We want a robotic lawn mower for people with small gardens, up to 400 m², who'd rather not mow. It stays inside a buried boundary wire, climbs 30% slopes, and lives outside in sun and rain all season, so IP24. It should cut a strip at least 140 mm wide, with the height set by hand anywhere from 25 to 50 mm. Owners carry it to the shed in winter: keep it under 8.5 kg and inside 550 mm long, 420 wide and 280 high. It will hit kerbs and chair legs at full speed, and that must never bring anything into the blades. If someone presses stop or lifts it, the blades must stand still within 2 seconds.

It runs at 18 V and averages 36 W, with an hour of mowing per charge and no more than two hours on the dock. The dock already exists, so you're stuck with it: two 8 mm pins, 80 mm apart, 146 mm above the ground, giving 21 V at up to 1.2 A.

We expect to make 30,000 a year. We're a plastics moulder with a hand assembly line: people with screwdrivers and small presses, no robots. The tool room is stretched, so please don't give me left and right versions of anything intricate. Motors, cells and bearings we buy in.

**Design reasoning**

**What the garden asks of the wheels and the pack**

I size the drive at the full 8.5 kg. On a 30% slope gravity pulls back with 8.5 × 9.81 × 0.287 = 24 N. Grass adds about 8 N if I take a rolling resistance of 0.1. With wheels of 88 mm radius, 32 N needs 2.8 N m, or 1.4 N m a wheel. When it turns on the slope, one wheel may have to give nearly all of it.

An hour at 36 W takes 36 Wh, which is an 18 V, 2 Ah pack with nothing over. At 1.2 A it refills in 2 / 1.2 = 1.7 h.

**Three feet on the ground, and a disc between them**

Two driven rear wheels steer by their difference in speed, and one caster carries the front. Two casters would track straighter, but four feet rock on a bumpy lawn and can unload a driven wheel. Three always stand.

From the rear come the battery, low between the wheels, then the blade circle, centred 162 mm ahead of the axle, then the caster, which swivels at 302 mm. The wheel trails by 22 mm, so it sweeps a radius of about 55 mm. That leaves under 5 mm between the caster and the blades, but it keeps the mower about 480 mm long.

**Seventy to one without wasting the battery**

A 36 mm brushless motor gives 0.03 N m rated and 0.06 peak at 3,500 rpm. A worm would give the ratio in one step, but at about 40% efficiency two wheels that deliver 15 W on the slope would draw 37 W, about as much as the whole average. Three spur stages, 13:57, 14:56 and 14:56, make 70.2:1 at about 73%. Each wheel gets 0.03 × 70.2 × 0.73 = 1.5 N m rated and 3.1 peak, at 50 rpm. Over the lugs that is 28 m/min.

The pinion is steel, because each of its 13 teeth meshes more often than any other. The others are acetal and PA6, which run quietly against each other. At peak the last mesh carries 3.1 / 0.028 = 111 N on teeth 8 mm wide. Whether the plastic bears that for years isn't shown; tooth stress and wear must be worked out before release. The shaft runs in two 6001 bearings, 29.5 mm apart, with the wheel's middle 30 mm outside the outer one. Half the weight, 42 N, loads that bearing with about 85 N, which is little against its static rating of about 2.4 kN. The gear case is symmetric about its long axis, so one design serves both sides.

**Blades that give way**

A rigid steel bar of 160 × 30 × 2 mm at 3,500 rpm holds about 11 J, and a foot or a stone takes all of it. Three swinging blades of 35 × 18 × 0.6 mm weigh about 2.5 g each. Each carries some 0.7 J and folds back when it hits. They are hardened 420 stainless on shoulder screws, under a PA6-GF30 disc. The 50 mm motor drives the disc directly with 0.1 N m, or 37 W.

A relay at rest joins the motor's windings through two 1 ohm resistors, so the disc brakes without power or software. I estimate 1.1 s, still to be tested.

**Forty millimetres in less than one turn**

The motor stands in a cup that slides in a keyed tower. An ordinary 2 mm thread would need 20 turns for the travel. A six-start thread of 45 mm lead moves it 40 mm in 320 degrees, from 20 to 60 mm of cut. Such a steep thread may creep: about 0.7 kg of cutter turns it back with 7 × 45 / 6.28 = 50 N mm. So a spring leaf drops between 36 ribs on the drum, one every 1.25 mm; its grip against those 50 N mm has still to be calculated.

**A kerb that meets the caster**

Low edges pass under the bumper and stop the mower by its caster. At 0.46 m/s it carries ½ × 7.6 × 0.46² = 0.8 J, which I take as about 300 N at the wheel. The 8 mm stem leaves the fork 49 mm higher, so it bends with 14.7 N m, or 290 MPa. Soft 304 yields near 210 MPa, so the stem must be headed from hard-drawn wire.

The caster tower tapers to a wide root. Eight ribs spread the moment below the floor, and two long ribs tie the cutter tower to the front wall. I estimate that 300 N moves the wheel 3.8 mm toward the blades, but that absorbs only 0.57 J. All 0.8 J would give about 355 N, 345 MPa in the stem and 4.5 mm, which uses up the gap, so the caster and the nose must move 20 mm forward.

**Bumper, stop and lift**

Higher obstacles push a sliding front bumper by 5 mm against two springs, and Hall sensors read its magnets through the tub's wall. Floating the whole cover would sense the sides too, but its openings for the stop button, keys and knob would then need 5 mm of play all round. The springs take only about 0.06 J, so at full speed the bumper lands on two wide lugs and spares its posts.

The stop button is a flap hinged 21.5 mm ahead of its front edge, so a press anywhere turns it the same way. When the front is lifted, the caster drops 10 mm and its magnet leaves a Hall switch.

**One dry room under a loose roof**

If the outer cover had to seal, it would have to do so round wheel arches and a charge port. Instead, a PP-GF30 tub and lid make a sealed room with a flat rim and a silicone lip, and the ASA cover only sheds rain and sun. O-rings seal the knob, the switch, the drives and the caster's cap. A wiper seals the sliding cup, and a membrane vent evens the pressure.

**Making 30,000**

That number pays for injection moulds for nearly every structural piece, and they ask for even walls, draft and rounded inside corners. Slides in the tub's mould form the drive sockets and the front fittings. Bearing seats are bored after moulding, because a moulded bore would not hold the fit. Pinions are metal injection moulded, shafts turned and ground, blades stamped, hardened and ground, and the caster's stem and axle cold headed. Seals that we don't buy are moulded rubber or die-cut sheet.

**Wires, assembly and service**

The main board lies across the tub over the battery. The boundary coils sit on a board at the front, 159 mm ahead of the cutter motor's axis. The cutter's lead has a loop for the 40 mm lift. The lid's wires hang in loops that let it rise 150 mm, and the top cover carries none.

The grommets and wiper go into the tub first, then the cutter, drives, caster, boards and lid. Disc, front bumper, skirts, guard, charge port and wheels follow, then the top cover and the rear bumper. The battery goes in last, through a hatch underneath. Blades change with a hex key, and the pack with six screws.

**Check against the brief**

- Cut: 160 mm wide, 20 to 60 mm high, against 140 and 25 to 50. Met.
- Size: about 480 × 373 × 248 mm, 500 long once the caster has moved, within 550 × 420 × 280. Met.
- Mass: 7.6 kg, of the 8.5 allowed, is an estimate from mowers of this class; to be weighed.
- Slope: 1.4 N m a wheel needed, 1.5 rated; up to 2.8 in a turn, 3.1 peak. Not shown: that is 9% over, on guessed grass drag and gear losses. Both must be measured, and a stronger motor fitted if they take more; the turn and the grip on wet grass are to be tested.
- 400 m²: 28 m/min × 0.16 m × 60 min is about 270 m² a charge, and eight charges fit in a day. Met on paper; real coverage to be tested.
- 18 V: met. One hour at 36 W: narrowly missed. It takes all 36 Wh of a new pack, and the controller switches off before the pack is empty; an aged pack falls further short. The pack needs 3 Ah cells, or 54 Wh, which leaves 43 when it has aged to 80%, and the mower must still go home after 2 Ah, since 3 would take 2.5 h to refill. The cutter alone can draw more than 36 W in heavy grass, so the real average is to be tested.
- Recharge: 1.7 h at full current, of the 2 allowed. Still open: a diode stands between the dock's 21 V and five cells that are full at 21 V, so the charge reached and the taper at the end must be worked out, then tested.
- Dock: funnels with 11 mm throats at the given 8 mm pins. Met for place and diameter; the contacts lie about 21 mm behind the bumper's front, so the buyer must tell us the pins' length.
- IP24, a season of sun and rain, and the boundary wire: to be tested.
- Hand assembly: mostly screws, snaps and light presses. Missed in two places: the caster wheel's halves need an ultrasonic welder, and the blade inserts are pressed in hot. The halves must snap together and the inserts be moulded into the disc, at a slower cycle.
- Blades still in 2 s: estimated at 1.1 s, to be tested. Lifting only the rear doesn't drop the caster; that case relies on the tilt sensor and software. Tilt looks like a 30% slope until the rear is 0.287 × (302 + 20 + 22) = 99 mm up, with the caster moved and swung ahead after reversing, so the driven wheels need their own lift switch on the brake relay; the play it takes has to be worked out.
- Knocks: missed. By estimate nothing is left between caster and blades, and about 20 mm after the move, but the guard's comb must stand in that room and stay clear of both. This is the first thing to test.
- Left and right: only the simple side skirts are handed. Met.

One weakness stays. The guard ends 33 mm above the ground, and up to 38.5 at the rear, so at the lowest cut the blades run at least 13 mm below it. The guard is also open in front, where the caster swings. It must hang from the motor cup, reach below the blades at every height and have a comb in front, to be tested in tall grass, against a kerb at full speed, which must not push it into the blades, and against a child's foot and hand. None of the changes I ask for is in the model below, and no tool is cut before all of them are.

design.py (build123d, millimetres) builds the pieces and their assembly, and ends with product, the parts list, where each made piece names the folder of its shop programs. Its other words: bodies: what moves as one, the first standing still; joins: how the copies of a body hold; joints: a tree, each at 0 in the pose drawn; holds_by: the pair that keeps a setting, or hand, or load; lifted: off the floor for this move; stops: copies that meet at the end of a range; couples: gears, screws, belts and cables; followers: pushed along until they touch; rolls: how it runs on the floor; springs: their two ends; cables: drawn only; order: each copy with the way it comes from, and how far; show: about six seconds of the product at work; along: threaded on before the wire is fixed; bends: pressed aside as the other moves; yearly: how many are made in a year; spec: the ratings, loads, sizes and flows of such a product; turn: leaves its place by turning; drives: what moves each axis; tools: tool points with their payload. Part 1 of 4:

FILE: design.py
"""Robotic lawn mower: two driven rear wheels, one front caster, a three-blade disc. x forward, y left, z up."""

import math
from functools import cache

from build123d import *


# ---------------------------------------------------------------- sizes

WALL = 2.5
ROOT, RIB_ROOT = 1.2, 0.8  # radii of the inside corners between walls, and at the foot of a thin rib
DRAFT = 0.6  # ribs, bosses and bores
SHUT_OFF = 4  # lean of the faces on which steel shuts on steel
SIDES = (-1, 1)  # right, left
SMALL, MEDIUM, LARGE = 2.9, 3.5, 4.2  # thread-forming screws
PILOT = {SMALL: 2.3, MEDIUM: 2.8, LARGE: 3.4}
CLEAR = {SMALL: 3.3, MEDIUM: 4.0, LARGE: 4.6}
BOSS = {SMALL: 6.2, MEDIUM: 7.4, LARGE: 8.6}
REACH = {SMALL: 10, MEDIUM: 13, LARGE: 13}  # depth of a pilot hole

# Top cover. The crown and the hump are cubic arches along x (Bezier heights) that fall off to the sides.
ARCH_X = (-110, 400)
CROWN, CROWN_FALL = (209, 254, 235, 154), 0.00085
HUMP, HUMP_FALL = (228, 242, 264, 157), 0.0005
SKIN = 3  # wall of the shell and the insert
SEAM = 0.3  # between covers
# The shell's flank, nose to tail: x and y at FLANK_Z, height of the crease, lean below and above it. Widths
FLANK_Z = 120
FLANK = [(378, 0, 140, 17, 17), (376, 38, 140, 17, 17), (371, 74, 140, 17, 17), (359, 122, 142, 15, 15), (346, 151, 144, 11, 11),
         (324, 166, 148, 6, 6), (290, 169, 155, 4, 4), (230, 169, 168, 3, 4), (170, 170, 174, 2, 6), (132, 171, 175, 1, 9),
         (108, 178, 174, 1, 11), (85, 185, 172, 1, 11), (42, 187, 167, 1, 10), (0, 187, 169, 1, 9), (-42, 186, 184, 1, 8),
         (-64, 178, 187, 1, 7), (-75, 156, 189, 1, 6), (-84, 116, 190, 1, 5), (-93, 58, 191, 1, 5), (-97, 0, 191, 1, 5)]
HEM_Z, HEM_SLOPE = 154, 4.5  # the straight lower edge of the shell: height over the axle, fall toward the nose
FENDER = [(109, 160, 5), (76, 156, 160), (30, 163, 150), (-31, 181, 20), (-43, 178, 20), (-66, 185, 40), (-132, 191)]  # its edge over the wheel
FENDER_END = 120
INSERT_PLAN = [(343, 92, 45), (255, 125, 250), (-62, 125, 40)]
INSERT_GATE, GATE_POCKET = (66, INSERT_PLAN[-1][1]), (8, 1.8)  # on the insert's left edge; the shell stands 0.9 off it there
LEDGE = 14  # under the rim of the insert
INSERT_SCREWS = [(-35, 114), (70, 116), (180, 116), (284, 104)]
SHELL_SCREWS = [(-76, 55), (132, 141), (250, 148)]
HUMP_Z, HUMP_LEAN = 230, 53
HUMP_PLAN = [(227, 46, 32), (135, 80, 220), (-70, 80)]
PANEL_TAIL, PANEL_TAIL_SLOPE = (5, 234), 21
PANEL_NOSE, PANEL_NOSE_SLOPE = (116, 226), 50
PANEL_PLAN = [(130, 83), (70, 81, 600), (15, 84.5, 300), (-33, 94.5, 1.5), (-10, 45)]  # it ends in a 1 mm land
PANEL_SCREWS = [(42, 62), (104, 62)]
KEY_X, KEY_YS, KEY_D = 66, (-30, -10, 10, 30), 12
LAMP_X, LAMP_YS, LAMP_D = 84, (-14, 0, 14), 4
# The key board lies in the sealed room, under the roof of a tower on the lid, and presses the mat's lip against that roof
KEY_BOARD, KEY_BOARD_X, KEY_BOARD_Z = (60, 94), 72, 220.4
KEY_BOARD_SCREWS = [(x, y) for x in (46, 98) for y in (0, 34)]
KEY_FIELD, MAT_RIM, MAT_GAP = (35, 83), 4, 1.6  # window in the roof, the mat's rim round it, and the room for that rim
# Key mat and rim gasket (50 Shore A) seal by a lip that folds over by 0.8: the web under it, the height over both, its root, tip and lean
LIP_WEB, LIP_H, LIP_ROOT, LIP_TIP, LIP_LEAN = 0.7, 2.4, 1.4, 0.6, 0.8
PCB, SPRING_WIRE = 1.6, 0.7

# Stop button: a flap, hinged on the lid well ahead of its cap, so that a press on any spot works the switch
STOP_X, STOP_SIZE = -19, (49, 80)
STOP_TOP = [(-46, 234), (-20, 241), (-4, 244), (8, 244)]
STOP_POD = [(31, 51, 14), (-53, 51, 10)]
STOP_POD_TOP = [(-60, 229), (6, 239, 60), (40, 240)]
STOP_PIVOT, STOP_SWING, TRUNNION_D = (27, 222), 4, 4  # x and z of the hinge; the switch opens at 1.8 degrees
STOP_ARM_Y, STOP_CHEEK_Y, STOP_SCREW = 29, 32.1, (22, 36)
STOP_SEAT_Z = STOP_PIVOT[1] + TRUNNION_D / 2 + 0.2  # of the washers that close the bearings
STOP_GAP, STOP_COLLAR_Z, STOP_REST_X = 0.8, 227, -33  # round the cap; the edge that holds it down; the ribs on which it lands
CONSOLE_Z, CONSOLE_PLAN = 213, [(50, 46), (-40, 46, 6)]  # the part of the lid that carries flap and switch
STOP_SWITCH_X, PLUNGER_Z, STOP_SPRING, STOP_SPRING_Z = -22, CONSOLE_Z + 11, (-11, 22), CONSOLE_Z + 16

# Tub and lid
RIM_Z, DECK_Z, BAY_Z = 160, 84, 50  # rim, underside over the cutter, underside of the battery bay
TUB_REAR, TUB_FRONT, BAY_FRONT = -56, 336, 63
TUB_NARROW, TUB_WIDE, TUB_CORNER = 82, 112, 55
TUB_STEP, TUB_STEP_LEAN = 108, 16
TUB_WALL, TUB_DRAFT = 3, 1
TUB_ROOT = TUB_WALL / 2  # radius of their inside corners; the outside of a corner has one wall more
FLOOR = DECK_Z + TUB_WALL
TONGUE = 3
FLANGE_Z = RIM_Z - 3.6  # underside of the rim flange, at the wall
LID_Z, HOOD_Z, DOME_R, DOME_Z = 164.6, 188, 49, 202
LID_SCREWS = [(-66, 26), (-5, 92), (42, 92), (128, 122), (200, 122), (276, 122), (340, 83), (346, 0)]
LID_VENT = (250, -36)
KEY_ROOF_Z = KEY_BOARD_Z + PCB + MAT_GAP + TUB_WALL
CABLE_RIB_X, CABLE_RIB_Z = 200, 152
# A grommet grips each wire in a hole of its own: x and y in the grommet, and the wire's diameter. Its hole in the tub passes a JST VH plug of three poles
GROMMET_HOLE, GROMMET_GRIP = 16, 0.2
PACK_WIRES, PORT_WIRES = [(0, -3, 1.8), (0, 0, 1.5), (0, 3, 1.8)], [(0, -2, 1.5), (0, 2, 1.5)]

# Side walls and skirts
WING_Y, WING_Z, WING_FRONT, SKIRT_Y = 157, 93.5, 268, 158.5
SLOT_XS, SLOT_PITCH, SLOT_SIZE, SLOT_Z = (156, 210), 6, (4, 7), 100
VENT = (147, 205, 138, 146)
SKIRT = [(128, WING_Z - SEAM), (127, 75, 14), (105, 62, 18), (100, 37.5, 1), (215, 37.5, 8), (252, WING_Z - SEAM)]
SKIRT_FIELD = [(132, 100), (131, 73, 16), (109, 60, 15), (105, 42, 1), (213, 42, 6), (252, 100)]  # within its raised border
WING_BORDER = (4, 1)  # raised along the rear edge of a side wall, as round the skirt
WING_RIBS = (142, 228)
SKIRT_SCREWS = [(150, 101), (212, 101)]
SKID_X, SKID_Y, SKID_Z, SKID_SIZE = 306, 74, 30, (24, 12)

# Bumpers and charge port
NOSE_PLAN = [(387, 60, 350), (349, 171, 45), (272, 178, 400), (150, 180)]  # at its crease
NOSE_WALL, NOSE_CREASE, NOSE_Z, NOSE_GAP = 3, 12.5, 51, 1.5
NOSE_BEVEL, NOSE_FRONT_BEVEL = 13, 6  # width of the bevel over the crease, at the sides and at the front
NOSE_TAIL, NOSE_TAIL_LEAN, NOSE_TAIL_BEVEL = (198, 162.5, 57), 35, 35.5
NOSE_BLEND = 20  # between the bevels of its top and its ends
NOSE_GROOVES = [(339, 101), (333, 87), (326, 73)]  # start, height
GROOVE_TURN = 354  # across the nose they fall as the hem does
TOOTH_Z, TOOTH_YS, TOOTH_W, CORNER_TOOTH = 38, (16, 48, 80), 14, (329, 342)
# The posts stand 126 apart, so a push on the teeth, 89 below them, binds only above a friction of 0.7; at 0.3 it starts the bumper with 17 N
NOSE_POSTS, NOSE_SLOTS = [(212, 130), (338, 107)], (9, 7.6)  # the wide rear slots let a struck corner swing in without jamming
NOSE_ARM = (22, 14, 2)  # width, depth and flange of the two channels that reach back to the rear posts
NOSE_STOP_Y, NOSE_STOP_W = 16, 24  # two lugs land on the tub, so a knock spares the posts
NOSE_TRAVEL, NOSE_SPRING_Y, NOSE_SPRING_Z, NOSE_SPRING_L = 5, 44, 123, 22  # the bumper stands 6 ahead of the charge port and stops short of it
NOSE_MAGNET, MAGNET = (351, 72, -10), (3.2, 12, 3)  # its place under the top face; bore, diameter, height
TAIL = [(188, -95, 174, -70), (165, -94, 150, -74), (142, -89, 118, -73)]  # rear bumper: z, x in the middle, y and x at the corner
TAIL_FRONT, TAIL_LEAN = -58, 25
TAIL_SCREWS = [(-76, 0), (-68, 84), (-68, -84)]
PORT_Y, PORT_X, PORT_Z, PORT_PROUD = 74, 352, 127.5, 3
PIN_Y, PIN_Z, PIN_HOLE = 40, 146, 11  # the dock's two 8 mm pins, 80 apart
PORT_SCREW_Y, CONTACT_SCREW_Y, CONTACT_X, CONTACT_STOP_X = 61, 15, 356, 361.3
CONTACT = dict(thick=0.4, width=10, radius=1, legs=(11, 9, 18), angles=(50, -50))  # it rests on the funnel with 0.3 of preload
PORT_GROMMET = (24, 135)  # y, z

# Wheels
AXLE_Z, WHEEL_R, TREAD_R, RIM_R = 88, 88, 79, 72.5
WHEEL_Y, TYRE_W = 175, 44
LUGS, LUG_ROOT, LUG_TIP, LUG_PHASE = 12, 10, 6.5, 24.5
DISH_R, DISH_FLOOR_R, DISH_DEPTH = 67, 56, 18
SPOKE = [(-12, 64), (-12, 61), (7, 49.5), (7, 18), (20.5, 14), (9.5, 64)]  # the hooked ridge on each of three arms
SPOKE_DEPTH, STAR_DEPTH = 6, 16
STAR_ARM = [(-13, 60), (-22, 12), (22, 12), (13, 60)]
CAP_R, HUB_R, NUT_DEPTH, HUB_DEPTH = 18.5, 26, 20, 37
CAP_CATCH, CAP_RAMP, CAP_LEG_W = -NUT_DEPTH - 3.1, 0.4, 7  # the steep ramp holds the cap, and lets it be prised off
TYRE_KEYS, TYRE_KEY, TYRE_BORE_R = 6, (3, 1.5), 70.7  # the tyre is stretched 2.5% onto its rim

# Drive unit, in its own frame: x from the axle to the motor, z outward from the back of the gear case
DRIVE_Y, DRIVE_TILT, MOTOR_S = 95, 18, 84
CASE_R, CASE_WAIST, CASE_H, COVER_Z, COVER_RIB = 38, 34, 22, 24, 30
CASE_GASKET, EAR_COLLAR, WAIST_COLLAR = 2.5, 7, 5.4  # the cover lands on the collars with the gasket squeezed 20%
EARS, EAR_R = [(115, 27), (115, -27), (-31, 20), (-31, -20)], 6.5
SUNK_R, SUNK_ANGLES, SUNK_Z = 29.5, (-90, 0, 90), 20
EAR_RIB, EAR_DENT = (30, 43), (39, 53)  # angle and reach of the two ribs that run out beside the front ears; radius and angle of the dents behind these
WAIST_SCREWS = [(35, 29), (35, -29)]
STAGES = [(0.6, 13, 57), (0.8, 14, 56), (1.0, 14, 56)]  # module, pinion, wheel
SHIFT, BACKLASH = 0.3, 0.2  # pinions plus, wheels minus; backlash in modules, off the wheel and the pinion together
GEAR_Z, GEAR_H, OUTPUT_Z, OUTPUT_W = 6.3, 16, 5.8, 8
GEAR_GATE_R = 6.8  # a lug on each hub takes the gate, outside the face that runs on the case
DOWEL_D, DOWEL_L, DOWEL_Z = 5, 26, 1.75
FIRST_S = MOTOR_S - STAGES[0][0] * sum(STAGES[0][1:]) / 2
SECOND_S = STAGES[2][0] * sum(STAGES[2][1:]) / 2
BEARING, SEAL = (12, 28, 8), (12, 22, 5)  # 6001-2RS and its lip seal
BEARING_SEAT_R, BEARING_FLOAT = BEARING[1] / 2 + 0.01, 0.2  # H7, bored after moulding: the outer rings slide in, between two shoulders
SHAFT_D, SHAFT_MID_D, SHAFT_SEAT_D, GEAR_FLAT, WHEEL_FLAT = 12, 15, 10, 6.3, 4.1
SHAFT_START, GEAR_FLAT_END, SHAFT_SHOULDER, WHEEL_FLAT_START, SHAFT_NECK, SHAFT_END = -5.5, 20, 41, 43, 59.5, 74
SHAFT_JOURNAL, SHAFT_THREAD = SHAFT_D + 0.01, (8, 1.25, 6.2, 2)  # k5; M8, its pitch, and the diameter and width of its relief
SEAL_TRACK, JOURNAL_END = SHAFT_D - 0.08, COVER_Z + BEARING[2]  # h11: the bearing passes over the seal's track without touching it
MOTOR_D, MOTOR_L, MOTOR_PCD, MOTOR_PILOT, MOTOR_SHAFT = 36, 56, 25, 13, 3  # 36 mm brushless motor
SOCKET_D = 38

# Cutter, drawn at a cutting height of 45
CUTTER_X, CUT_D, CUT_Z, CUT_RANGE = 162, 160, 45, (20, 60)
BLADE, BLADE_CORNER, BLADE_PIVOT_R, BLADE_HOLE, BLADE_BEVEL = (35, 18, 0.6), 0.8, 55, 6.4, 22
DISC_R, DISC_SCREW_R = 64, 12
DISC_Z, HUB_D, HUB_H, HUB_SPIGOT, HUB_SPIGOT_L, HUB_BREAK = CUT_Z + 4, 34, 8, 14, 2, 0.4
SHOULDER_D, SHOULDER_L, SCREW_HEAD, SCREW_SOCKET, SCREW_RELIEF, SCREW_L = 6, 1.2, (10, 3), (3, 2.2), (3.1, 1), 6
CUP_R, CUP_Z, CUP_TOP, CUP_LEAD_Z, CUP_SLOT, KEY_W = 32, CUT_Z + 19, CUT_Z + 132, CUT_Z + 72, 6, 4
LEAD, STARTS, THREAD_DEPTH, THREAD_CREST, THREAD_FLANK = 45, 6, 2, 2.4, 30
TOWER_R, TOWER_Z = 35.5, 139
WIPER_D, WIPER_Z, WIPER_SCREW_R, WIPER_ANGLES = 72, DECK_Z - 5, 44, (30, 150, 270)
NUT_H, NUT_LUG, DRUM_R, DRUM_TOP, DRUM_RIBS, NECK_D, HEX = 13, 50, 36.6, 196, 36, 28, 20
# The knob's O-ring lies on a shoulder of the drum, in a seat of the lid that it enters by a lead-in (ISO 3601-2): diameter of the seat, height of the shoulder, width of the groove
KNOB_SEAT_D, KNOB_SEAL_Z, KNOB_GROOVE, LEAD_IN = NECK_D + 3.3, DRUM_TOP + 2, 2.5, 18
KNOB_RANGE = [(CUT_Z - height) * 360 / LEAD for height in reversed(CUT_RANGE)]
STOP_ARC = (360 - KNOB_RANGE[1] + KNOB_RANGE[0]) / 2
RING_Z, RING_SCREW_R, RING_ANGLES = 144.5, 58, (45, 135, 225, 315)
DETENT = dict(thick=0.6, width=12, radius=2.4, legs=(35, 10, 4), angles=(45, -90))
DETENT_FOOT, DETENT_TOE, DETENT_RISE, DETENT_X = 10, 14, 4, 48  # the foot runs on past its screw, between two fences
DETENT_REACH = DETENT_X - RING_SCREW_R * math.cos(math.radians(RING_ANGLES[-1]))  # from the leaf to its screw
CUTTER_MOTOR_D, CUTTER_MOTOR_L, CUTTER_PCD, CUTTER_SHAFT = 50, 58, 36, 8
KNOB_R, KNOB_Z, KNOB_TOP, KNOB_FLUTES = 35.5, 219, 248, 12
GUARD_R, GUARD_LIP_R, GUARD_Z, GUARD_REAR_Z = 95, 85, 33, 38.5
GUARD_INSIDE = [(GUARD_LIP_R - 1, GUARD_Z), (GUARD_LIP_R - 1, GUARD_Z + 1), (GUARD_R - 1 - WALL, 43, 8), (GUARD_R - WALL, DECK_Z)]
GUARD_TEETH = (-80, -75, -70)
GUARD_SCREW_R, GUARD_ANGLES = 102, (50, 145, 215, 310)

# Caster
CASTER_X, CASTER_R, CASTER_W = 280, 33, 30
TRAIL, CASTER_DROP, STEM_D, CASTER_AXLE_D = 22, 10, 8, 6
SWIVEL_X = CASTER_X + TRAIL
BUSH_D, BUSH_L, BUSH_FLANGE, BUSH_WAIST, SWIVEL_TOP = 12, 15, 2, -2, 116  # a bush is longer than the drop, so it can't leave its seat
SWIVEL_TAPER, SWIVEL_ROOT, SWIVEL_COLLAR = 2.5, 2.5, (17, 22)  # lean of the tower's side, radius of its root, and the collar under the floor
SWIVEL_RIB_ANGLES, SWIVEL_RIB_R, SWIVEL_RIB_Z, SWIVEL_RIB_W = [45 * (k + 0.5) for k in range(8)], 26, DECK_Z - 6, 2.2  # they run out from that collar
SWIVEL_CAP_Z, SWIVEL_CAP_TOP, SWIVEL_CAP_SCREW_Y, SWIVEL_SEAL_D = 98, 142, 22, 24
KEEL_Z, KEEL_W = SWIVEL_CAP_Z - 1, 2  # ribs on the floor, beside and behind the cap
FORK_Z, FORK_TOP, FORK_W, STEM_CLIP_Z, STEM_TOP = 66, 76, 39, SWIVEL_TOP + BUSH_FLANGE + CASTER_DROP, 139.5
LIFT_MAGNET = (3, 2)  # 21 mT at the Hall switch on the ground and 0.8 lifted; it closes by 12 and opens by 1
FORK_EDGE = [(20, 43), (-19, 20, 12), (-33.2, 24, 12), (-35.7, 69, 1), (-45, 69)]  # its rear edge leans 3 degrees, for the mould's shut-off
FORK_RIB = (-7, 6, 1)  # upright on each cheek: x, width and height
FORK_WEB, FORK_WEB_X = 2.4, (6, 14.5)  # it ties the stem's boss to the front wall
STEM_CLIP, AXLE_CLIP, CLIP_PLAY = (7, 14, 0.9), (5, 11, 0.7), 0.05  # DIN 6799: groove, outside, thickness
STEM = (STEM_D + 0.05, (12, 2.4), STEM_TOP - FORK_Z, STEM_CLIP, STEM_CLIP_Z - FORK_Z, (LIFT_MAGNET[0] + 0.2, LIFT_MAGNET[1]))  # diameter, head, length, clip, its place, pocket
CASTER_AXLE = (CASTER_AXLE_D, (11, 1.8), FORK_W + 4.5, AXLE_CLIP, FORK_W + 1.8)

# Battery and boards
PACK, PACK_X, PACK_Y = (72, 104, 44), -1, 9
POCKET, POCKET_TOP, PACK_PAD = (73, 123), 98, 3
PACK_Z = POCKET_TOP - PACK[2] - 2  # the pad over the pack is squeezed by a third
PACK_PLUG = (-32, -8, 57, 65)  # from x to x and from z to z, beside the pack
HATCH_SIDE_SCREWS = [(PACK_X + way * 45.5, 0) for way in SIDES]  # in the middle of each long side
HATCH_SCREWS, HATCH_Z = [(-24, 71), (22, 71), *HATCH_SIDE_SCREWS], 48.3
PACK_GROMMET = (0, -51)
SWITCH_Y, SWITCH_Z = -44, 130  # the main switch is in the tail, under the rear bumper
MAIN_BOARD, MAIN_BOARD_X, MAIN_BOARD_Z = (96, 150), 2, 116
MAIN_BOARD_SCREWS = [(-31, -56), (-31, 0), (-31, 56), (30, -56), (30, 7.5), (30, 56)]
FRONT_BOARD_X, FRONT_BOARD_Z, FRONT_BOARD_SCREW_YS = 321, 144, (-56, -22, 56)
HALL_BOARD, HALL_BOARD_X, HALL_BOARD_Y, HALL_BOARD_Z = (62, 16), 295, 72, 110
HALL_BOARD_SCREWS = [(269, HALL_BOARD_Y), (285, HALL_BOARD_Y)]
# Middles of the sockets, from the middle of each board
MAIN_SOCKETS = {"battery": (42, -64), "main switch": (42, -50), "right motor": (42, -31), "cutter motor": (42, 0), "left motor": (42, 31), "charge": (42, 50), "front board": (42, 64),
                "right Hall board": (26, -68), "left Hall board": (8, 68), "key board": (-16, 45), "stop switch": (-16, -43)}
FRONT_SOCKET, HALL_SOCKET, KEY_SOCKET = (-4, 26), (2, 0), (2, 0)


# ---------------------------------------------------------------- features that many pieces share

def tan(degrees):
    return math.tan(math.radians(degrees))


def polar(radius, degrees, x=0):
    return (x + radius * math.cos(math.radians(degrees)), radius * math.sin(math.radians(degrees)))


def paired(points):
    """Each point and its mirror image across y = 0."""
    return [(x, side * y) for x, y in points for side in (SIDES if y else (1,))]


def both(half):
    """A whole outline from its left half, which is listed from front to rear."""
    return [*half, *((p[0], -p[1], *p[2:]) for p in reversed(half) if p[1])]


def oblong(length, width, radius=0, x=0, y=0):
    return [(x + a * length / 2, y + b * width / 2, radius) for a, b in ((1, 1), (-1, 1), (-1, -1), (1, -1))]


def outline(corners, grow=0, z=0):
    """A closed wire through corners (x, y, radius), moved outward by grow."""
    flat = [Vector(p[0], p[1]) for p in corners]
    hand = math.copysign(1, sum(a.cross(b).Z for a, b in zip(flat, flat[1:] + flat[:1])))
    bends = []
    for k, corner in enumerate(corners):
        into, onward = (flat[k] - flat[k - 1]).normalized(), (flat[(k + 1) % len(flat)] - flat[k]).normalized()
        half = math.atan2(into.cross(onward).Z, into.dot(onward)) / 2 * hand
        out = (into + onward).normalized().cross(Vector(0, 0, hand))
        point, convex = flat[k] + out * (grow / math.cos(half)) + Vector(0, 0, z), math.copysign(1, half)
        if len(corner) > 2 and corner[2]:
            radius = max(corner[2] + convex * grow, 0.4)
            leg = radius * math.tan(abs(half))
            bends.append((point - into * leg, point - out * (convex * radius * (1 / math.cos(half) - 1)), point + onward * leg))
        else:
            bends.append((point,))
    edges = []
    for bend, following in zip(bends, bends[1:] + bends[:1]):
        edges += [Edge.make_three_point_arc(*bend)] if len(bend) > 1 else []
        edges += [Edge.make_line(bend[-1], following[0])] if (bend[-1] - following[0]).length > 1e-4 else []
    return Wire(edges)


def prism(corners, z0, z1, draft=0, grow=0):
    """The outline at z0, run to z1 with its sides leaning in by draft."""
    if not draft:
        return Solid.extrude(Face(outline(corners, grow, z0)), (0, 0, z1 - z0))
    return Solid.make_loft([outline(corners, grow, z0), outline(corners, grow - abs(z1 - z0) * tan(draft), z1)], ruled=True)


def across(corners, y0=-250, y1=250, grow=0):
    """A side profile (x, z) run from y0 to y1."""
    return Plane.XZ * prism(corners, -y0, -y1, grow=grow)


def block(x0, x1, y0, y1, z0, z1):
    return Solid.make_box(abs(x1 - x0), abs(y1 - y0), abs(z1 - z0), Plane((min(x0, x1), min(y0, y1), min(z0, z1))))


def turned(profile):
    """A profile (radius, z, corner radius) revolved about z."""
    return Solid.revolve(Plane.XZ * Face(outline(profile)), 360, Axis.Z)


def rod(d, z0, z1):
    return turned([(0, z0), (d / 2, z0), (d / 2, z1), (0, z1)])


def pin(d, root, tip, draft=DRAFT):
    """A boss or core pin that is d across at its tip and grows toward its root."""
    return turned([(0, root), (d / 2 + abs(tip - root) * tan(draft), root), (d / 2, tip), (0, tip)])


def rib(a, b, root, tip, thick=1.6):
    """A drafted rib from point a to point b, thick at its tip."""
    run = Vector(*b) - Vector(*a)
    return Pos((Vector(*a) + Vector(*b)) / 2) * Rot(Z=math.degrees(math.atan2(run.Y, run.X))) * prism(oblong(run.length, thick), tip, root, -DRAFT)


def cross(length, root, tip, thick=1.2):
    """Two crossed ribs."""
    return rib((-length / 2, 0), (length / 2, 0), root, tip, thick).fuse(rib((0, -length / 2), (0, length / 2), root, tip, thick))


def sealing_lip(corners, z, middle, way):
    """A lip along an outline that is moved out by middle, on a web that lies at z. It leans toward the water: outward (1) or inward (-1)."""
    def within(side):
        root, tip = middle + side * LIP_ROOT / 2, middle + way * LIP_LEAN + side * LIP_TIP / 2
        return Solid.make_loft([outline(corners, root, z + LIP_WEB), outline(corners, tip, z + LIP_H)], ruled=True)

    return within(1) - within(-1)


def pilot(screw, mouth, way, depth=None):
    """The cored hole for a thread-forming screw that enters at z = mouth and runs up (1) or down (-1)."""
    return pin(PILOT[screw] - 0.15, mouth - way, mouth + way * (depth or REACH[screw]))


def flatted(d, flat, z0, z1, sides=(1,)):
    """A round with a flat on its +x side, or on both."""
    return rod(d, z0, z1).cut(*(block(side * flat, side * d, -d, d, z0 - 1, z1 + 1) for side in sides))


def hexagon(flats, radius=0):
    return [(*polar(flats / math.sqrt(3), 60 * k), radius) for k in range(6)]


def cut(*shapes):
    add(shapes, mode=Mode.SUBTRACT)


def keep(shape):
    add(shape, mode=Mode.INTERSECT)


def edges_at(shape, z, within=0.01):
    """The edges that lie level at this height."""
    return [edge for edge in shape.edges() if all(abs((edge @ t).Z - z) < within for t in (0, 0.5, 1))]


def rounded(solid, z, radius=ROOT):
    """The solid with its edges at this height rounded."""
    return solid.fillet(radius, edges_at(solid, z))


def blend(shape, radius=ROOT, longer=0):
    """Adds a wall, a rib or a boss, and rounds its root: all of it, or only its longer sides."""
    add(shape)
    fillet([edge for edge in edges(Select.NEW) if edge.length > longer], radius)


def screw_boss(screw, root, mouth):
    """Adds a boss with its pilot hole at each active location."""
    add(pin(BOSS[screw], root, mouth))
    cut(pilot(screw, mouth, 1 if root > mouth else -1))


def pedestal(screw, base, mouth, d=8):
    """Adds a tall boss on a wall whose far face is at base; it is cored out from that face."""
    way = 1 if base > mouth else -1
    blend(pin(d, base - way, mouth, 1.5))
    cut(pilot(screw, mouth, way), pin(d - 4.2, base + way, mouth + way * (REACH[screw] + 2), 1.5))


def facing(origin, way, x_dir=None):
    """A place whose z points along way."""
    return Plane(origin, x_dir=x_dir, z_dir=way).location


# ---------------------------------------------------------------- the skin

def arch_z(heights, fall, x, y):
    t = (x - ARCH_X[0]) / (ARCH_X[1] - ARCH_X[0])
    return sum(math.comb(3, k) * t ** k * (1 - t) ** (3 - k) * h for k, h in enumerate(heights)) - fall * y * y


def crown_z(x, y):
    return arch_z(CROWN, CROWN_FALL, x, y)


def arch(heights, fall, drop, half=200):
    """All that lies under an arched face which is lowered by drop."""
    sag, step = fall * half ** 2, (ARCH_X[1] - ARCH_X[0]) / 3
    net = [[(ARCH_X[0] + k * step, y, h - drop + rise) for y, rise in ((-half, -sag), (0, sag), (half, -sag))] for k, h in enumerate(heights)]
    return Solid.extrude(Face.make_bezier_surface(net), (0, 0, drop - 160))


@cache
def crown(drop=0):
    return arch(CROWN, CROWN_FALL, drop)


@cache
def flank(inset=0):
    """All that lies within the sides of the shell, which are moved in by inset."""
    plan = [Vector(x, y) for x, y, *_ in FLANK]
    steps = [0]
    for a, b in zip(plan, plan[1:]):
        steps.append(steps[-1] + (b - a).length)
    path = Edge.make_spline(plan, [(0, 1), (0, -1)], parameters=steps, scale=False)
    rows = []
    for point, (x, y, crease, below, above) in zip(plan, FLANK):
        inward = Vector(0, 0, 1).cross(path.tangent_at(point))
        shoulder = crown_z(x, y) + 14
        at_crease = inset / math.cos(math.radians(above)) + (crease - FLANK_Z) * tan(below)
        at_shoulder = at_crease + (shoulder - crease) * tan(above)
        levels = ((at_crease - (crease - 110) * tan(below), 110), (at_crease, crease), (at_shoulder, shoulder), (at_shoulder, 250))
        rows.append([point + inward * depth + Vector(0, 0, z) for depth, z in levels])
    wires = []
    for level in zip(*rows):
        left = Edge.make_spline(list(level), [(0, 1), (0, -1)], parameters=steps, scale=False)
        right = Edge.make_spline([Vector(p.X, -p.Y, p.Z) for p in reversed(level)], [(0, -1), (0, 1)], parameters=[steps[-1] - s for s in reversed(steps)], scale=False)
        wires.append(Wire([left, right]))
    return Solid.make_loft(wires, ruled=True)


def hem_z(x):
    return HEM_Z - x * tan(HEM_SLOPE)


def under_hem(grow=0):
    """All that lies below the lower edge of the shell."""
    return across([(FENDER[-1][0], 20), (400, 20), (400, hem_z(400)), (FENDER_END, hem_z(FENDER_END), 4), *FENDER], grow=grow)


def slope(point, degrees):
    """All that lies above and behind a line through point (x, z) that rises toward the nose."""
    return Pos(point[0], 0, point[1]) * Rot(Y=-degrees) * block(-400, 400, -240, 240, 0, 400)


@cache
def hump(drop=0):
    """The raised middle of the top: the key panel behind, the hood round the knob in front."""
    with BuildPart() as body:
        add(prism(both(HUMP_PLAN), 190 - drop, 245 - drop, HUMP_LEAN, grow=(HUMP_Z - 190) * tan(HUMP_LEAN)))
        keep(arch(HUMP, HUMP_FALL, drop))
        cut(Pos(Z=-drop) * slope(PANEL_TAIL, PANEL_TAIL_SLOPE))
    return body.part


def stop_pod(inset=0, edge=0):
    with BuildPart() as body:
        add(prism(both(STOP_POD), 212 - inset, 245, 5, grow=0.5 - inset))
        keep(across([(-60, 200), (40, 200), *((x, z - inset, *radius) for x, z, *radius in reversed(STOP_POD_TOP))]))
        if edge:
            fillet(body.edges(Select.NEW), edge)
    return body.part


def insert_seat(x, y):
    return round(crown_z(x, y)) - 13


def shell_seat(x, y):
    return round(crown_z(x, y)) - 17


def make_shell():
    plan = both(INSERT_PLAN)
    with BuildPart() as shell:
        add(flank())
        keep(crown())
        cut(prism(plan, 150, 250, -1, grow=SEAM - 1) - crown(SKIN + SEAM))  # rebate for the insert
        fillet(max(shell.faces(Select.LAST), key=lambda face: face.area).edges(), ROOT)
        with BuildPart(mode=Mode.SUBTRACT) as room:
            add(flank(SKIN) & crown(SKIN))
            fillet(room.faces().sort_by(Axis.Z)[-1].edges(), SKIN / 2)
            cut(prism(plan, 140, 250, -1, grow=SEAM + WALL - 1) - crown(2 * SKIN + SEAM))
            fillet([edge for edge in room.edges(Select.NEW) if (at := edge.center()).Z > crown_z(at.X, at.Y) - 1.5 * SKIN], ROOT)
        cut(prism(oblong(*GATE_POCKET, 0.8, *INSERT_GATE), 210, 230, -1) - crown(SKIN + 0.1))  # room for the stub of the insert's gate
        cut(under_hem(), prism(plan, 150, 250, -1, grow=-LEDGE - 1))
        cut(prism(oblong(60, 2 * PORT_Y + 2, 2, x=PORT_X + 29), 110, 200, -DRAFT))  # notch for the charge port
        cups = [(Pos(x, y), insert_seat(x, y)) for x, y in paired(INSERT_SCREWS)]
        add([at * pin(13, seat + 20, seat - WALL, 2) & crown(1.5 * SKIN + SEAM + 0.3) for at, seat in cups])
        cut(*(at * core for at, seat in cups for core in (pin(8.4, seat + 20, seat, 2), rod(CLEAR[SMALL], seat - 4, seat + 1))))
        bosses = [(Pos(x, y), shell_seat(x, y)) for x, y in paired(SHELL_SCREWS)]
        add([at * pin(BOSS[MEDIUM], seat + 22, seat) & crown(SKIN / 2) for at, seat in bosses])
        cut(*(at * pilot(MEDIUM, seat, 1) for at, seat in bosses))
    return shell.part


def make_top_insert():
    hood = lambda drop: hump(drop) - Pos(X=drop * 1.2) * slope(PANEL_NOSE, PANEL_NOSE_SLOPE)
    well = oblong(*STOP_SIZE, 6, x=STOP_X)
    with BuildPart() as insert:
        add(prism(both(INSERT_PLAN), 150, 250, -1, grow=-1) & crown())
        blend(hood(0), longer=150)
        blend(stop_pod())
        cut(crown(SKIN))
        fillet(max(insert.faces(Select.LAST), key=lambda face: face.area).outer_wire().edges(), ROOT - SEAM)  # clears the root of the shell's rebate
        room = hood(3.3)
        rear = room.faces().filter_by(GeomType.PLANE).sort_by(Axis.X)[0]
        cut(room.fillet(ROOT, rear.edges().sort_by(Axis.Z)[-3:]), stop_pod(WALL, 1))
        blend(prism(well, STOP_COLLAR_Z, 245, -1, grow=WALL + STOP_GAP) & stop_pod(WALL / 2), 1)  # a collar round the cap; it has no floor, so rain and grit fall through
        cut(prism(well, STOP_COLLAR_Z - 1, 250, -1, grow=STOP_GAP))
        blend(Pos(CUTTER_X, 0) * pin(2 * KNOB_R + 5.4, 245, KNOB_Z + 3.5) & hump(1.5), longer=60)
        cut(Pos(CUTTER_X, 0) * pin(2 * KNOB_R + 1.6, 250, KNOB_Z))
        cut(prism(oblong(*KEY_BOARD, 4, x=KEY_BOARD_X), 215, 236, -1, grow=TUB_WALL + 3))  # window for the lid's key tower
        for x, y in paired(INSERT_SCREWS):
            seat = insert_seat(x, y)
            add(Pos(x, y) * pin(BOSS[SMALL], seat + 18, seat) & crown(SKIN / 2))
            cut(Pos(x, y) * pilot(SMALL, seat, 1) & crown(2))
        for x, y in paired(PANEL_SCREWS):
            seat = panel_seat(x, y)
            add(Pos(x, y) * pin(13, seat + 12, seat - WALL, 2) & crown(SKIN / 2))
            with Locations((x, y)):
                cut(pin(8.2, seat + 8, seat, 1), rod(CLEAR[SMALL], seat - 4, seat + 1))
    return insert.part


def panel_seat(x, y):
    return round(arch_z(HUMP, HUMP_FALL, x, y)) - 13


def key_top(x, y):
    return arch_z(HUMP, HUMP_FALL, x, y)


def make_key_panel():
    with BuildPart() as panel:
        add(hump() & prism(both(PANEL_PLAN), 210, 245))
        cut(hump(2.8))
        keep(Pos(X=-SEAM) * slope(PANEL_NOSE, PANEL_NOSE_SLOPE))
        cut(crown(-SEAM))
        cut(prism(both(STOP_POD), 212, 250, 1, grow=SEAM), Pos(CUTTER_X, 0) * pin(2 * KNOB_R + 6.2, 245, KNOB_Z))
        for x, y in paired(PANEL_SCREWS):
            add(Pos(x, y) * pin(BOSS[SMALL], 245, panel_seat(x, y)) & hump(1.4))
            cut(Pos(x, y) * pilot(SMALL, panel_seat(x, y), 1))
        with Locations([(KEY_X, y) for y in KEY_YS]):
            cut(rod(KEY_D + 1.4, 230, 245))
        with Locations([(LAMP_X, y) for y in LAMP_YS]):
            cut(rod(LAMP_D + 1, 230, 245))
    return panel.part


def make_stop_button():
    plan, (pivot_x, skirt_z) = oblong(*STOP_SIZE, 6, x=STOP_X), STOP_PIVOT
    rear, front = (STOP_X + way * STOP_SIZE[0] / 2 for way in SIDES)

    def cap(inset, edge=0):
        top = Edge.make_spline([(x, -50, z - inset) for x, z in STOP_TOP])
        rest = Wire.make_polygon([top @ 1, (STOP_TOP[-1][0], -50, 200), (STOP_TOP[0][0], -50, 200), top @ 0], close=False)
        body = prism(plan, skirt_z - inset, 250, 1, grow=-inset) & Solid.extrude(Face(Wire([top, *rest.edges()])), (0, 100, 0))
        return body.fillet(edge, body.faces().sort_by(Axis.Z)[-1].edges()) if edge else body

    with BuildPart() as button:
        add(cap(0, 1.5))
        cut(cap(2, 1))
        within = cap(1).fuse(block(rear + 1.5, front - 1.5, -35, 35, 200, skirt_z + 1))
        add(Pos(STOP_SWITCH_X, 0) * cross(11, 245, PLUNGER_Z) & within)
        for x, y in paired([STOP_SPRING]):  # seats and pegs for the springs
            add(Pos(x, y) * cross(11, 245, STOP_SPRING_Z).fuse(cross(7.2, STOP_SPRING_Z + 1, STOP_SPRING_Z - 4, 1.1)) & within)
        for side in SIDES:  # an arm with its trunnion, a brace whose foot lands on the lid and takes a blow, and a lug that rests under the collar
            y = side * STOP_ARM_Y
            add(rib((front - 10, y), (front - 0.9, y), 245, CONSOLE_Z, 1.5) & within & slope((pivot_x, CONSOLE_Z + 0.1), -STOP_SWING))
            fillet([edge for edge in button.edges(Select.NEW) if edge.center().Z > skirt_z + 1], RIB_ROOT)
            add([rib((front - 1.8, y), (pivot_x + 3.5, y), skirt_z, skirt_z + way * 3.5, 2.4) for way in SIDES])
            add(facing((pivot_x, y, skirt_z), (0, side, 0)) * turned([(0, 0), (TRUNNION_D / 2, 0), (TRUNNION_D / 2, 9.5), (TRUNNION_D / 2 - 0.5, 10), (0, 10)]))
            add(rib((rear - 3, y), (rear + 1, y), skirt_z, STOP_COLLAR_Z, 2))
    return button.part


def make_knob():
    with BuildPart() as knob:
        add(turned([(0, KNOB_Z), (KNOB_R + 3, KNOB_Z), (KNOB_R + 3, KNOB_Z + 2.5), (KNOB_R, KNOB_Z + 2.5, ROOT), (KNOB_R - 0.3, 230),
                    (KNOB_R - 4, KNOB_TOP, 6), (0, KNOB_TOP)]))
        with PolarLocations(KNOB_R + 21.3, KNOB_FLUTES, 180 / KNOB_FLUTES):
            cut(Pos(Z=231) * Rot(Y=-13) * rod(44, -3, 24))
        cut(turned([(0, KNOB_Z - 1), (KNOB_R - 2.5, KNOB_Z - 1), (KNOB_R - 3.2, 230), (KNOB_R - 6.6, KNOB_TOP - WALL, 3.5), (0, KNOB_TOP - WALL)]))
        blend(prism(hexagon(HEX, WALL), DRUM_TOP, KNOB_TOP - 1, -DRAFT))
        fillet(edges_at(knob, DRUM_TOP), ROOT)
        cut(rounded(prism(hexagon(HEX - 3.6, WALL - 0.5), DRUM_TOP - 1, KNOB_TOP - WALL, DRAFT), KNOB_TOP - WALL))
        with Locations((16, 0, KNOB_TOP)):  # pointer
            cut(prism(oblong(14, 2, 0.9), -0.5, 1))
    return knob.part


# ---------------------------------------------------------------- bumpers

NOSE = Pos(Z=HEM_Z - NOSE_GAP) * Rot(Y=HEM_SLOPE)  # the front bumper is drawn, and leaves its mould, square to the hem


def nose_pad_z(x):
    return round(hem_z(x + NOSE_TRAVEL / 2) - NOSE_GAP, 1)


def nose_body(inset):
    plan, (x, y, z) = both(NOSE_PLAN), NOSE_TAIL
    with BuildPart() as body:
        top = Pos(X=NOSE_BEVEL - NOSE_FRONT_BEVEL) * outline(plan, -NOSE_BEVEL - inset * 0.4, -inset)
        foot = outline(plan, 1.3 - inset, -110)  # draft keeps the front from leaning in further
        add(Solid.make_loft([top, outline(plan, -inset, -NOSE_CREASE - inset * 0.4), foot], ruled=True))
        bevel = NOSE.inverse() * Pos(x, y, z) * Rot(Y=NOSE_TAIL_LEAN) * Rot(Z=NOSE_TAIL_BEVEL) * block(-150, 60, -inset, 120, -100, 140)
        cut(bevel, bevel.mirror(Plane.XZ))
        mitres = [edge for edge in body.edges(Select.LAST) if -NOSE_CREASE < edge.center().Z < -inset - 2 and edge.center().X > x]
        fillet(mitres, NOSE_BLEND - inset)
    return body.part


def tub_plan(z=RIM_Z):
    step = TUB_STEP + (RIM_Z - z) * (tan(TUB_STEP_LEAN) - tan(TUB_DRAFT))
    return both([(TUB_FRONT, TUB_WIDE, TUB_CORNER), (step + 0.6, TUB_WIDE, 10), (step, TUB_NARROW, 6), (TUB_REAR, TUB_NARROW, 14)])


def under_nose():
    """All that lies below the toothed lower edge of the front bumper."""
    below = across([(150, 0), (430, 0), (430, NOSE_Z + 2.75), (320, NOSE_Z), (222, NOSE_Z), (150, NOSE_Z + 17)])
    teeth = [across([(CORNER_TOOTH[0] - 4, 60), (CORNER_TOOTH[0] + 1, TOOTH_Z, 3), (CORNER_TOOTH[1], TOOTH_Z, 2), (CORNER_TOOTH[1] + 4, 60)])]
    teeth += [prism(oblong(100, TOOTH_W + 4, 0, 402, y), 60, TOOTH_Z, 6) for _, y in paired([(0, y) for y in TOOTH_YS])]
    return NOSE.inverse() * below.cut(*teeth)


def behind_nose():
    """All that lies behind the leaning ends of the front bumper."""
    return NOSE.inverse() * Pos(NOSE_TAIL[0], 0, NOSE_TAIL[2]) * Rot(Y=NOSE_TAIL_LEAN) * block(-200, 0, -200, 200, -100, 200)


def nose_arm(side, grow=0):
    """The plan of a channel that runs from the bumper's front wall back to a rear post."""
    x, y = NOSE_POSTS[0]
    rear, half = x - 12 - grow, NOSE_ARM[0] / 2 + grow
    return [(400, side * y + half), (rear, side * y + half, 4), (rear, side * y - half, 4), (400, side * y - half)]


def make_front_bumper():
    level, y, (arm_w, arm_h, flange) = NOSE.inverse(), NOSE_TAIL[1], NOSE_ARM
    with BuildPart() as nose:
        add(nose_body(0))
        core = nose_body(1)
        for start, height in NOSE_GROOVES:
            top = [(start, height + 1.7, 1.5), (GROOVE_TURN, height + 1.7), (GROOVE_TURN + 50, height + 1.7 - 50 * tan(HEM_SLOPE))]
            cut(level * across([*top, *((p[0], p[1] - 3.4, *p[2:]) for p in reversed(top))]) - core)
        cut(nose_body(NOSE_WALL))
        cut(behind_nose())
        cut(prism(both([(TUB_FRONT + NOSE_TRAVEL + 3, TUB_WIDE + 3, TUB_CORNER), (WING_FRONT + 10, TUB_WIDE + 3, 8), (WING_FRONT + 10, y - 0.5, 6), (100, y - 0.5)]), -120, 5))
        cut(under_nose())
        behind = block(100, WING_FRONT + 20, -200, 200, -20, 10)
        for side in SIDES:
            (rear, middle), outer = (NOSE_POSTS[0][0] - 7, side * NOSE_POSTS[0][1]), (arm_w - flange) / 2 - 0.4
            add(prism(nose_arm(side), -NOSE_WALL, 0) & behind)
            add([rib((rear, middle + way * outer), (400, middle + way * outer), -1.5, -arm_h, flange) & (core + behind) for way in SIDES])
        for post, slot in zip(NOSE_POSTS, NOSE_SLOTS):  # level pads with slots for the posts
            for px, py in paired([post]):
                pad, top = oblong(21 + NOSE_TRAVEL, 18.6, 4, px + NOSE_TRAVEL / 2, py), nose_pad_z(px)
                add(level * prism(pad, top - NOSE_WALL, top))
                cut(level * prism(pad, top, top + 3, grow=-1.5), level * prism(pad, top - NOSE_WALL - 3, top - NOSE_WALL, grow=-1.5))
                cut(level * prism(oblong(8 + NOSE_TRAVEL, slot, 3.7, px + NOSE_TRAVEL / 2 + 0.3, py), top - 5, top + 1))
        stop_z = hem_z(TUB_FRONT + NOSE_TRAVEL) - NOSE_GAP - NOSE_WALL
        stop_x = (level * Pos(TUB_FRONT + NOSE_TRAVEL - (RIM_Z - stop_z) * tan(TUB_DRAFT), 0, stop_z)).position.X
        for side in SIDES:  # stop lugs, spring windows with their tongues, and bosses for the magnets
            add(block(stop_x, stop_x + 5, side * NOSE_STOP_Y - NOSE_STOP_W / 2, side * NOSE_STOP_Y + NOSE_STOP_W / 2, -NOSE_WALL, 0))
            end = TUB_FRONT + NOSE_SPRING_L
            window = block(330, end, side * NOSE_SPRING_Y - 6, side * NOSE_SPRING_Y + 6, 110, 135)
            cut(level * (window - block(end - 7, 400, side * NOSE_SPRING_Y - 2.6, side * NOSE_SPRING_Y + 2.6, 100, 140)))
            with Locations((NOSE_MAGNET[0], side * NOSE_MAGNET[1])):
                add(pin(BOSS[SMALL], -1, NOSE_MAGNET[2]))
                cut(pilot(SMALL, NOSE_MAGNET[2], 1, 8))
    return nose.part


def tail_body(inset):
    plans = [(both([(-20, y), (corner, y, 18), (middle, 50, 250)]), z) for z, middle, y, corner in TAIL]
    return Solid.make_loft([outline(plan, -inset * 0.9, z + inset * (0.5 if z > TAIL[-1][0] else 1)) for plan, z in plans], ruled=True)


def make_rear_bumper():
    floor = TAIL[-1][0]
    with BuildPart() as tail:
        add(tail_body(0))
        cut(tail_body(WALL))
        keep(under_hem(-1) & Pos(X=-0.1) * slope((TAIL_FRONT, floor), 90 - TAIL_LEAN))
        for side in SIDES:  # wheel arches
            cut(facing((0, side * 124, AXLE_Z), (0, side, 0)) * rod(2 * WHEEL_R + 8, 0, 70))
        with Locations(TAIL_SCREWS):
            cut(rod(CLEAR[MEDIUM], floor - 1, floor + 4))
    return tail.part


def make_charge_port():
    def walls(inset, corner=4):
        return facing((PORT_X - inset, 0, 0), (1, 0, 0), (0, 1, 0)) * prism(oblong(2 * PORT_Y, 70, corner, y=PORT_Z + 35), 0, 40, 1, grow=-inset)

    def face(inset):
        return flank(inset - PORT_PROUD) & crown(inset - 1)

    with BuildPart() as port:
        add(face(0) & walls(0))
        with BuildPart(mode=Mode.SUBTRACT) as room:
            add(face(WALL))
            fillet(room.faces().sort_by(Axis.Z)[-1].edges(), 3)
            keep(walls(WALL, 5))
            fillet([edge for edge in room.edges(Select.NEW) if edge.center().X > PORT_X], ROOT)
        within, mouth = face(WALL / 2) & walls(WALL / 2), PIN_HOLE / 2
        for side in SIDES:  # a funnel for a dock pin, a screw well and a boss for the contact
            funnel, well, boss = (facing((0, side * y, PIN_Z), (1, 0, 0)) for y in (PIN_Y, PORT_SCREW_Y, CONTACT_SCREW_Y))
            add([funnel * turned([(0, 363.5), (mouth + 2, 363.5), (mouth + 10, 378), (0, 378)]) & within, well * pin(11, 378, PORT_X) & within, boss * pin(BOSS[SMALL], 378, CONTACT_X) & within])
            cut(funnel * turned([(0, 360), (mouth, 360), (mouth, 364.5), (mouth + 8.5, 380), (0, 380)]), boss * pilot(SMALL, CONTACT_X, 1, 13),
                well * pin(7, 380, PORT_X + WALL), well * rod(CLEAR[MEDIUM], PORT_X - 1, PORT_X + 4))
    return port.part


def strip_face(thick, radius, legs, angles, **_):
    """The section of a bent strip. Its underside starts at the origin along +x; a positive angle bends it toward +y."""
    place, under, over = Location(), [], []
    for leg, angle in zip(legs, (*angles, 0)):
        at = lambda x, y: (place * Pos(x, y)).position
        under.append(Edge.make_line(at(0, 0), at(leg, 0)))
        over.append(Edge.make_line(at(0, thick), at(leg, thick)))
        place *= Pos(leg, 0)
        if angle:
            centre = thick + radius if angle > 0 else -radius
            turns = [place * Pos(0, centre) * Rot(Z=angle * share) * Pos(0, -centre) for share in (0, 0.5, 1)]
            under.append(Edge.make_three_point_arc(*(turn.position for turn in turns)))
            over.append(Edge.make_three_point_arc(*((turn * Pos(0, thick)).position for turn in turns)))
            place = turns[-1]
    return Face(Wire([*under, *over, Edge.make_line(under[0] @ 0, over[0] @ 0), Edge.make_line(under[-1] @ 1, over[-1] @ 1)]))


def make_charge_contact():
    with BuildPart() as contact:
        with BuildSketch(Plane.XZ):
            add(strip_face(**CONTACT))
        extrude(amount=CONTACT["width"] / 2, both=True)
        with Locations((CONTACT["width"] / 2, 0)):
            cut(rod(CLEAR[SMALL], -1, 1))
    return contact.part

# ---------------------------------------------------------------- wheels: z outward from the outer face

def make_wheel():
    back = -TYRE_W - 2
    with BuildPart() as wheel:
        with BuildSketch(Plane.XZ):
            add(Face(outline([(0, -1), (CAP_R + 1, -1), (HUB_R, 0.5 - SPOKE_DEPTH), (HUB_R + 0.6, -DISH_DEPTH), (DISH_FLOOR_R, -DISH_DEPTH), (DISH_R, 0, 1.5), (RIM_R - 0.25, 0, 2),
                              (RIM_R + 0.25, -TYRE_W, 1), (RIM_R + 3, -TYRE_W), (RIM_R + 3, back), (0, back)])))
        revolve(axis=Axis.Z)
        with PolarLocations(0, 3):
            add(prism(STAR_ARM, -STAR_DEPTH, -DISH_DEPTH - 1, -15))
        ridge = prism(SPOKE, -SPOKE_DEPTH, -DISH_DEPTH - 1, -27) & rod(2 * DISH_R - 1, back, 0)
        with PolarLocations(0, 3):
            add(ridge)
        fillet(edges_at(wheel, -DISH_DEPTH), ROOT)
        fillet([edge for edge in edges_at(wheel, -STAR_DEPTH) if edge.length < 30], ROOT)
        room = turned([(19.5, -4.5, 0.8), (HUB_R - WALL, -7, ROOT), (HUB_R - 1.9, -DISH_DEPTH - WALL), (DISH_FLOOR_R + 1.3, -DISH_DEPTH - WALL), (DISH_R + 1, -3.5, 1), (RIM_R - 2.7, -3.5, 1),
                       (RIM_R - 2.2, back - 1), (8.3, back - 1), (8.6, -NUT_DEPTH - 3, ROOT), (19.2, -NUT_DEPTH - 3)])
        ribs = [Rot(Z=60 * k) * rib((7.5, 0), (RIM_R - 1.5, 0), -2, -HUB_DEPTH + 2, 1.2) for k in range(6)]
        cut(room.cut(*ribs), rod(20, back - 1, -HUB_DEPTH))
        core = prism(SPOKE, -SPOKE_DEPTH - WALL, -DISH_DEPTH - 3, -27, grow=-1.5)
        core = core.fillet(ROOT, [edge for edge in edges_at(core, -SPOKE_DEPTH - WALL) if edge.length > 20])
        hollow = core & turned([(22, -8), (DISH_R - 1.5, -8), (DISH_R - 1, -22), (21.5, -22)])
        with PolarLocations(0, 3):
            cut(hollow.cut(*ribs))
        with PolarLocations(RIM_R, TYRE_KEYS, 30):
            add(prism(oblong(2 * TYRE_KEY[1], TYRE_KEY[0]), -TYRE_W - 1, -8, DRAFT))
        cut(rounded(pin(33.6, 1, -NUT_DEPTH), -NUT_DEPTH), Rot(Z=DRIVE_TILT) * flatted(SHAFT_SEAT_D + 0.14, WHEEL_FLAT + 0.07, back, 0, SIDES))
        with PolarLocations(15.2, 2, 90):  # slots for the cap's legs
            cut(prism(oblong(3, 8), -NUT_DEPTH - 4, -NUT_DEPTH + 1))
    return wheel.part


def make_tyre():
    lug = [(TREAD_R - 1, -LUG_ROOT / 2 - 0.2), (WHEEL_R, -LUG_TIP / 2, 0.8), (WHEEL_R, LUG_TIP / 2, 0.8), (TREAD_R - 1, LUG_ROOT / 2 + 0.2)]
    with BuildPart() as tyre:
        add(turned([(RIM_R - 0.25, 0), (TREAD_R, 0), (TREAD_R, -TYRE_W), (TYRE_BORE_R + 0.4, -TYRE_W), (TYRE_BORE_R, -TYRE_W / 2), (TYRE_BORE_R + 0.2, -3)]))
        for row in range(2):
            with BuildSketch(Plane.XY.offset(-row * TYRE_W / 2)):
                with PolarLocations(0, LUGS, LUG_PHASE + row * 180 / LUGS):
                    add(Face(outline(lug)))
            extrude(amount=-TYRE_W / 2)
        with PolarLocations(RIM_R, TYRE_KEYS, 30):
            cut(prism(oblong(2 * TYRE_KEY[1] + 2, TYRE_KEY[0], 0, -1), -TYRE_W - 1, -7.5, DRAFT, grow=0.1))
    return tyre.part


def make_wheel_cap():
    catch = CAP_CATCH
    with BuildPart() as cap:
        add(turned([(0, 1), (CAP_R - 0.5, 1, 1.2), (CAP_R - 0.5, -1), (16.8, -1), (16.7, -4), (15.1, -4), (15, -1), (0, -1)]))
        with PolarLocations(0, 2, 90):  # snap legs
            add(across([(14.1, -1), (16.5, -1), (16.5, catch), (17.3, catch - CAP_RAMP), (16.3, catch - 3), (14.8, catch - 3)]) & prism(oblong(40, CAP_LEG_W), -1, catch - 4, 1))
    return cap.part


# ---------------------------------------------------------------- drive unit

def drive_place(side):
    return facing((0, side * DRIVE_Y, AXLE_Z), (0, side, 0), Vector(1, 0, tan(DRIVE_TILT)))


def case_face(grow=0):
    """The outline of the gear case without its ears."""
    with BuildSketch() as face:
        with Locations((MOTOR_S / 2, 0)):
            SlotCenterToCenter(MOTOR_S, 2 * (CASE_WAIST + grow))
        with Locations((MOTOR_S, 0)):
            Circle(CASE_R + grow)
    return face.sketch


def flange_face():
    """The outline with its four ears, and a web between the front two."""
    with BuildSketch() as face:
        add(case_face())
        with Locations((EARS[0][0], 0)):
            Rectangle(2 * EAR_R - 1, 2 * EARS[0][1])
        for x, y in EARS:
            centre = Vector(MOTOR_S if x > 0 else 0, 0)
            ear = Vector(x, y) - centre
            with Locations(Pos(centre) * Rot(Z=math.degrees(math.atan2(ear.Y, ear.X)))):
                add(Face(outline([(25, -22), (ear.length + EAR_R * 1.45, 0, EAR_R), (25, 22)])))
    return face.sketch


def make_gear_cover():
    face_z, sunk = COVER_Z + WALL, [polar(SUNK_R, a, MOTOR_S) for a in SUNK_ANGLES]
    with BuildPart() as cover:
        with BuildSketch(Plane.XY.offset(COVER_Z)):
            add(flange_face())
        extrude(amount=WALL)
        with Locations((MOTOR_S, 0)):
            add(pin(2 * CASE_R - 1.6, face_z - 1, face_z + 1, 20))
            add(turned([(21.6, face_z), (21.8, COVER_RIB), (23, COVER_RIB), (23.2, face_z)]))
            add(turned([(0, face_z), (7.5, face_z), (7, COVER_RIB + 0.3, 1), (0, COVER_RIB + 1)]))
            for angle in range(0, 360, 30):
                add(rib(polar(6, angle), polar(22.4 if angle in (0, 90, 270) else 35, angle), face_z, COVER_RIB - 0.6, 1.1))
            for side in SIDES:
                add(rib(polar(CASE_R - 1.5, side * EAR_RIB[0]), polar(EAR_RIB[1] - 0.8, side * EAR_RIB[0]), face_z - 0.5, face_z + 2, 1.1))
                cut(Pos(polar(EAR_DENT[0], side * EAR_DENT[1])) * rod(1.6, face_z - 0.8, face_z + 1))
            cut(pin(9, COVER_Z - 1, COVER_RIB - 2, 3))
            cut(Pos(polar(27, -47)) * rod(2, face_z + 0.2, COVER_RIB))
        with Locations(sunk):
            add(pin(10, COVER_Z + 1, SUNK_Z - WALL))
            cut(pin(6, COVER_RIB, SUNK_Z), rod(CLEAR[SMALL], 10, COVER_Z))
        with Locations((FIRST_S, 0), (SECOND_S, 0)):  # dowel seats
            add([pin(9, face_z - 1, COVER_RIB - 0.3), pin(8.5, COVER_Z + 1, 22.6)])
            cut(rod(DOWEL_D + 0.05, 20, DOWEL_Z + DOWEL_L + 0.25))
        seal_z = COVER_Z + BEARING[2] + 1  # bearing and seal seat
        blend(turned([(0, face_z - 1), (16.9, face_z - 1), (16.7, seal_z + 1.5), (13.7, seal_z + 1.5, ROOT), (13.6, seal_z + SEAL[2] + 2), (0, seal_z + SEAL[2] + 2)]))
        cut(turned([(0, 20), (14.5, 20), (14.5, COVER_Z), (BEARING_SEAT_R, COVER_Z + 0.5), (BEARING_SEAT_R, JOURNAL_END + BEARING_FLOAT), (11.5, JOURNAL_END + BEARING_FLOAT), (SEAL[1] / 2 - 0.15, seal_z - 0.3),
                    (SEAL[1] / 2 - 0.15, seal_z + SEAL[2]), (7, seal_z + SEAL[2]), (7, 45), (0, 45)]))
        with Locations(EARS):
            cut(rod(CLEAR[LARGE], 20, 32), rod(8.6, face_z, 32))
        with Locations(WAIST_SCREWS):
            cut(rod(CLEAR[SMALL], 20, 32))
    return cover.part


def make_gear_case():
    sunk = [polar(SUNK_R, a, MOTOR_S) for a in SUNK_ANGLES]
    with BuildPart() as case:
        with BuildSketch():
            add(flange_face())
        extrude(amount=WALL)
        lean = CASE_H * tan(DRAFT)
        add(case_walls(-0.1, -0.1 - lean, 1, CASE_H) - rounded(case_walls(-2.8, -2.8 + lean, WALL, CASE_H + 1), WALL))
        with Locations(EARS):
            add([pin(9.6, 1, CASE_H), pin(EAR_COLLAR, CASE_H - 1, COVER_Z)])
            cut(pin(CLEAR[LARGE], COVER_Z + 1, -1))
        with Locations(sunk):  # each with the seat of an O-ring round its screw
            add(pin(7.6, 1, SUNK_Z - WALL))
            cut(pilot(SMALL, SUNK_Z - WALL, -1, 12.5), rod(5.2, SUNK_Z - WALL - 0.8, SUNK_Z))
        with Locations(WAIST_SCREWS):
            add([pin(8, 1, CASE_H), pin(WAIST_COLLAR, CASE_H - 1, COVER_Z)])
            cut(pilot(SMALL, COVER_Z, -1, 12.5), pin(3.6, -1, COVER_Z - 14.5, 1.5))
        with Locations((FIRST_S, 0), (SECOND_S, 0)):
            add(pin(9.5, 1, GEAR_Z - 0.3))
            cut(rod(DOWEL_D - 0.05, DOWEL_Z, GEAR_Z))
        with Locations((MOTOR_S, 0)):
            cut(rod(MOTOR_PILOT + 0.1, -1, 4))
            with PolarLocations(MOTOR_PCD / 2, 2, 90):
                cut(rod(3.4, -1, 4))
        seat = WALL - BEARING[2]
        blend(pin(BEARING[1] + 5, 1, seat - WALL - 1))
        cut(turned([(0, seat - 1), (11.5, seat - 1), (11.5, seat), (BEARING_SEAT_R, seat), (BEARING_SEAT_R, WALL - 0.5), (BEARING[1] / 2 + 0.5, WALL), (BEARING[1] / 2 + 0.5, 4), (0, 4)]))
    return case.part


def case_walls(grow0, grow1, z0, z1):
    """The gear case's outline as a drafted solid."""
    waist = [(MOTOR_S, CASE_WAIST), (-CASE_WAIST, CASE_WAIST, CASE_WAIST - 0.01), (-CASE_WAIST, -CASE_WAIST, CASE_WAIST - 0.01), (MOTOR_S, -CASE_WAIST)]
    head = Pos(MOTOR_S, 0) * turned([(0, z0), (CASE_R + grow0, z0), (CASE_R + grow1, z1), (0, z1)])
    return Solid.make_loft([outline(waist, grow0, z0), outline(waist, grow1, z1)], ruled=True).fuse(head)
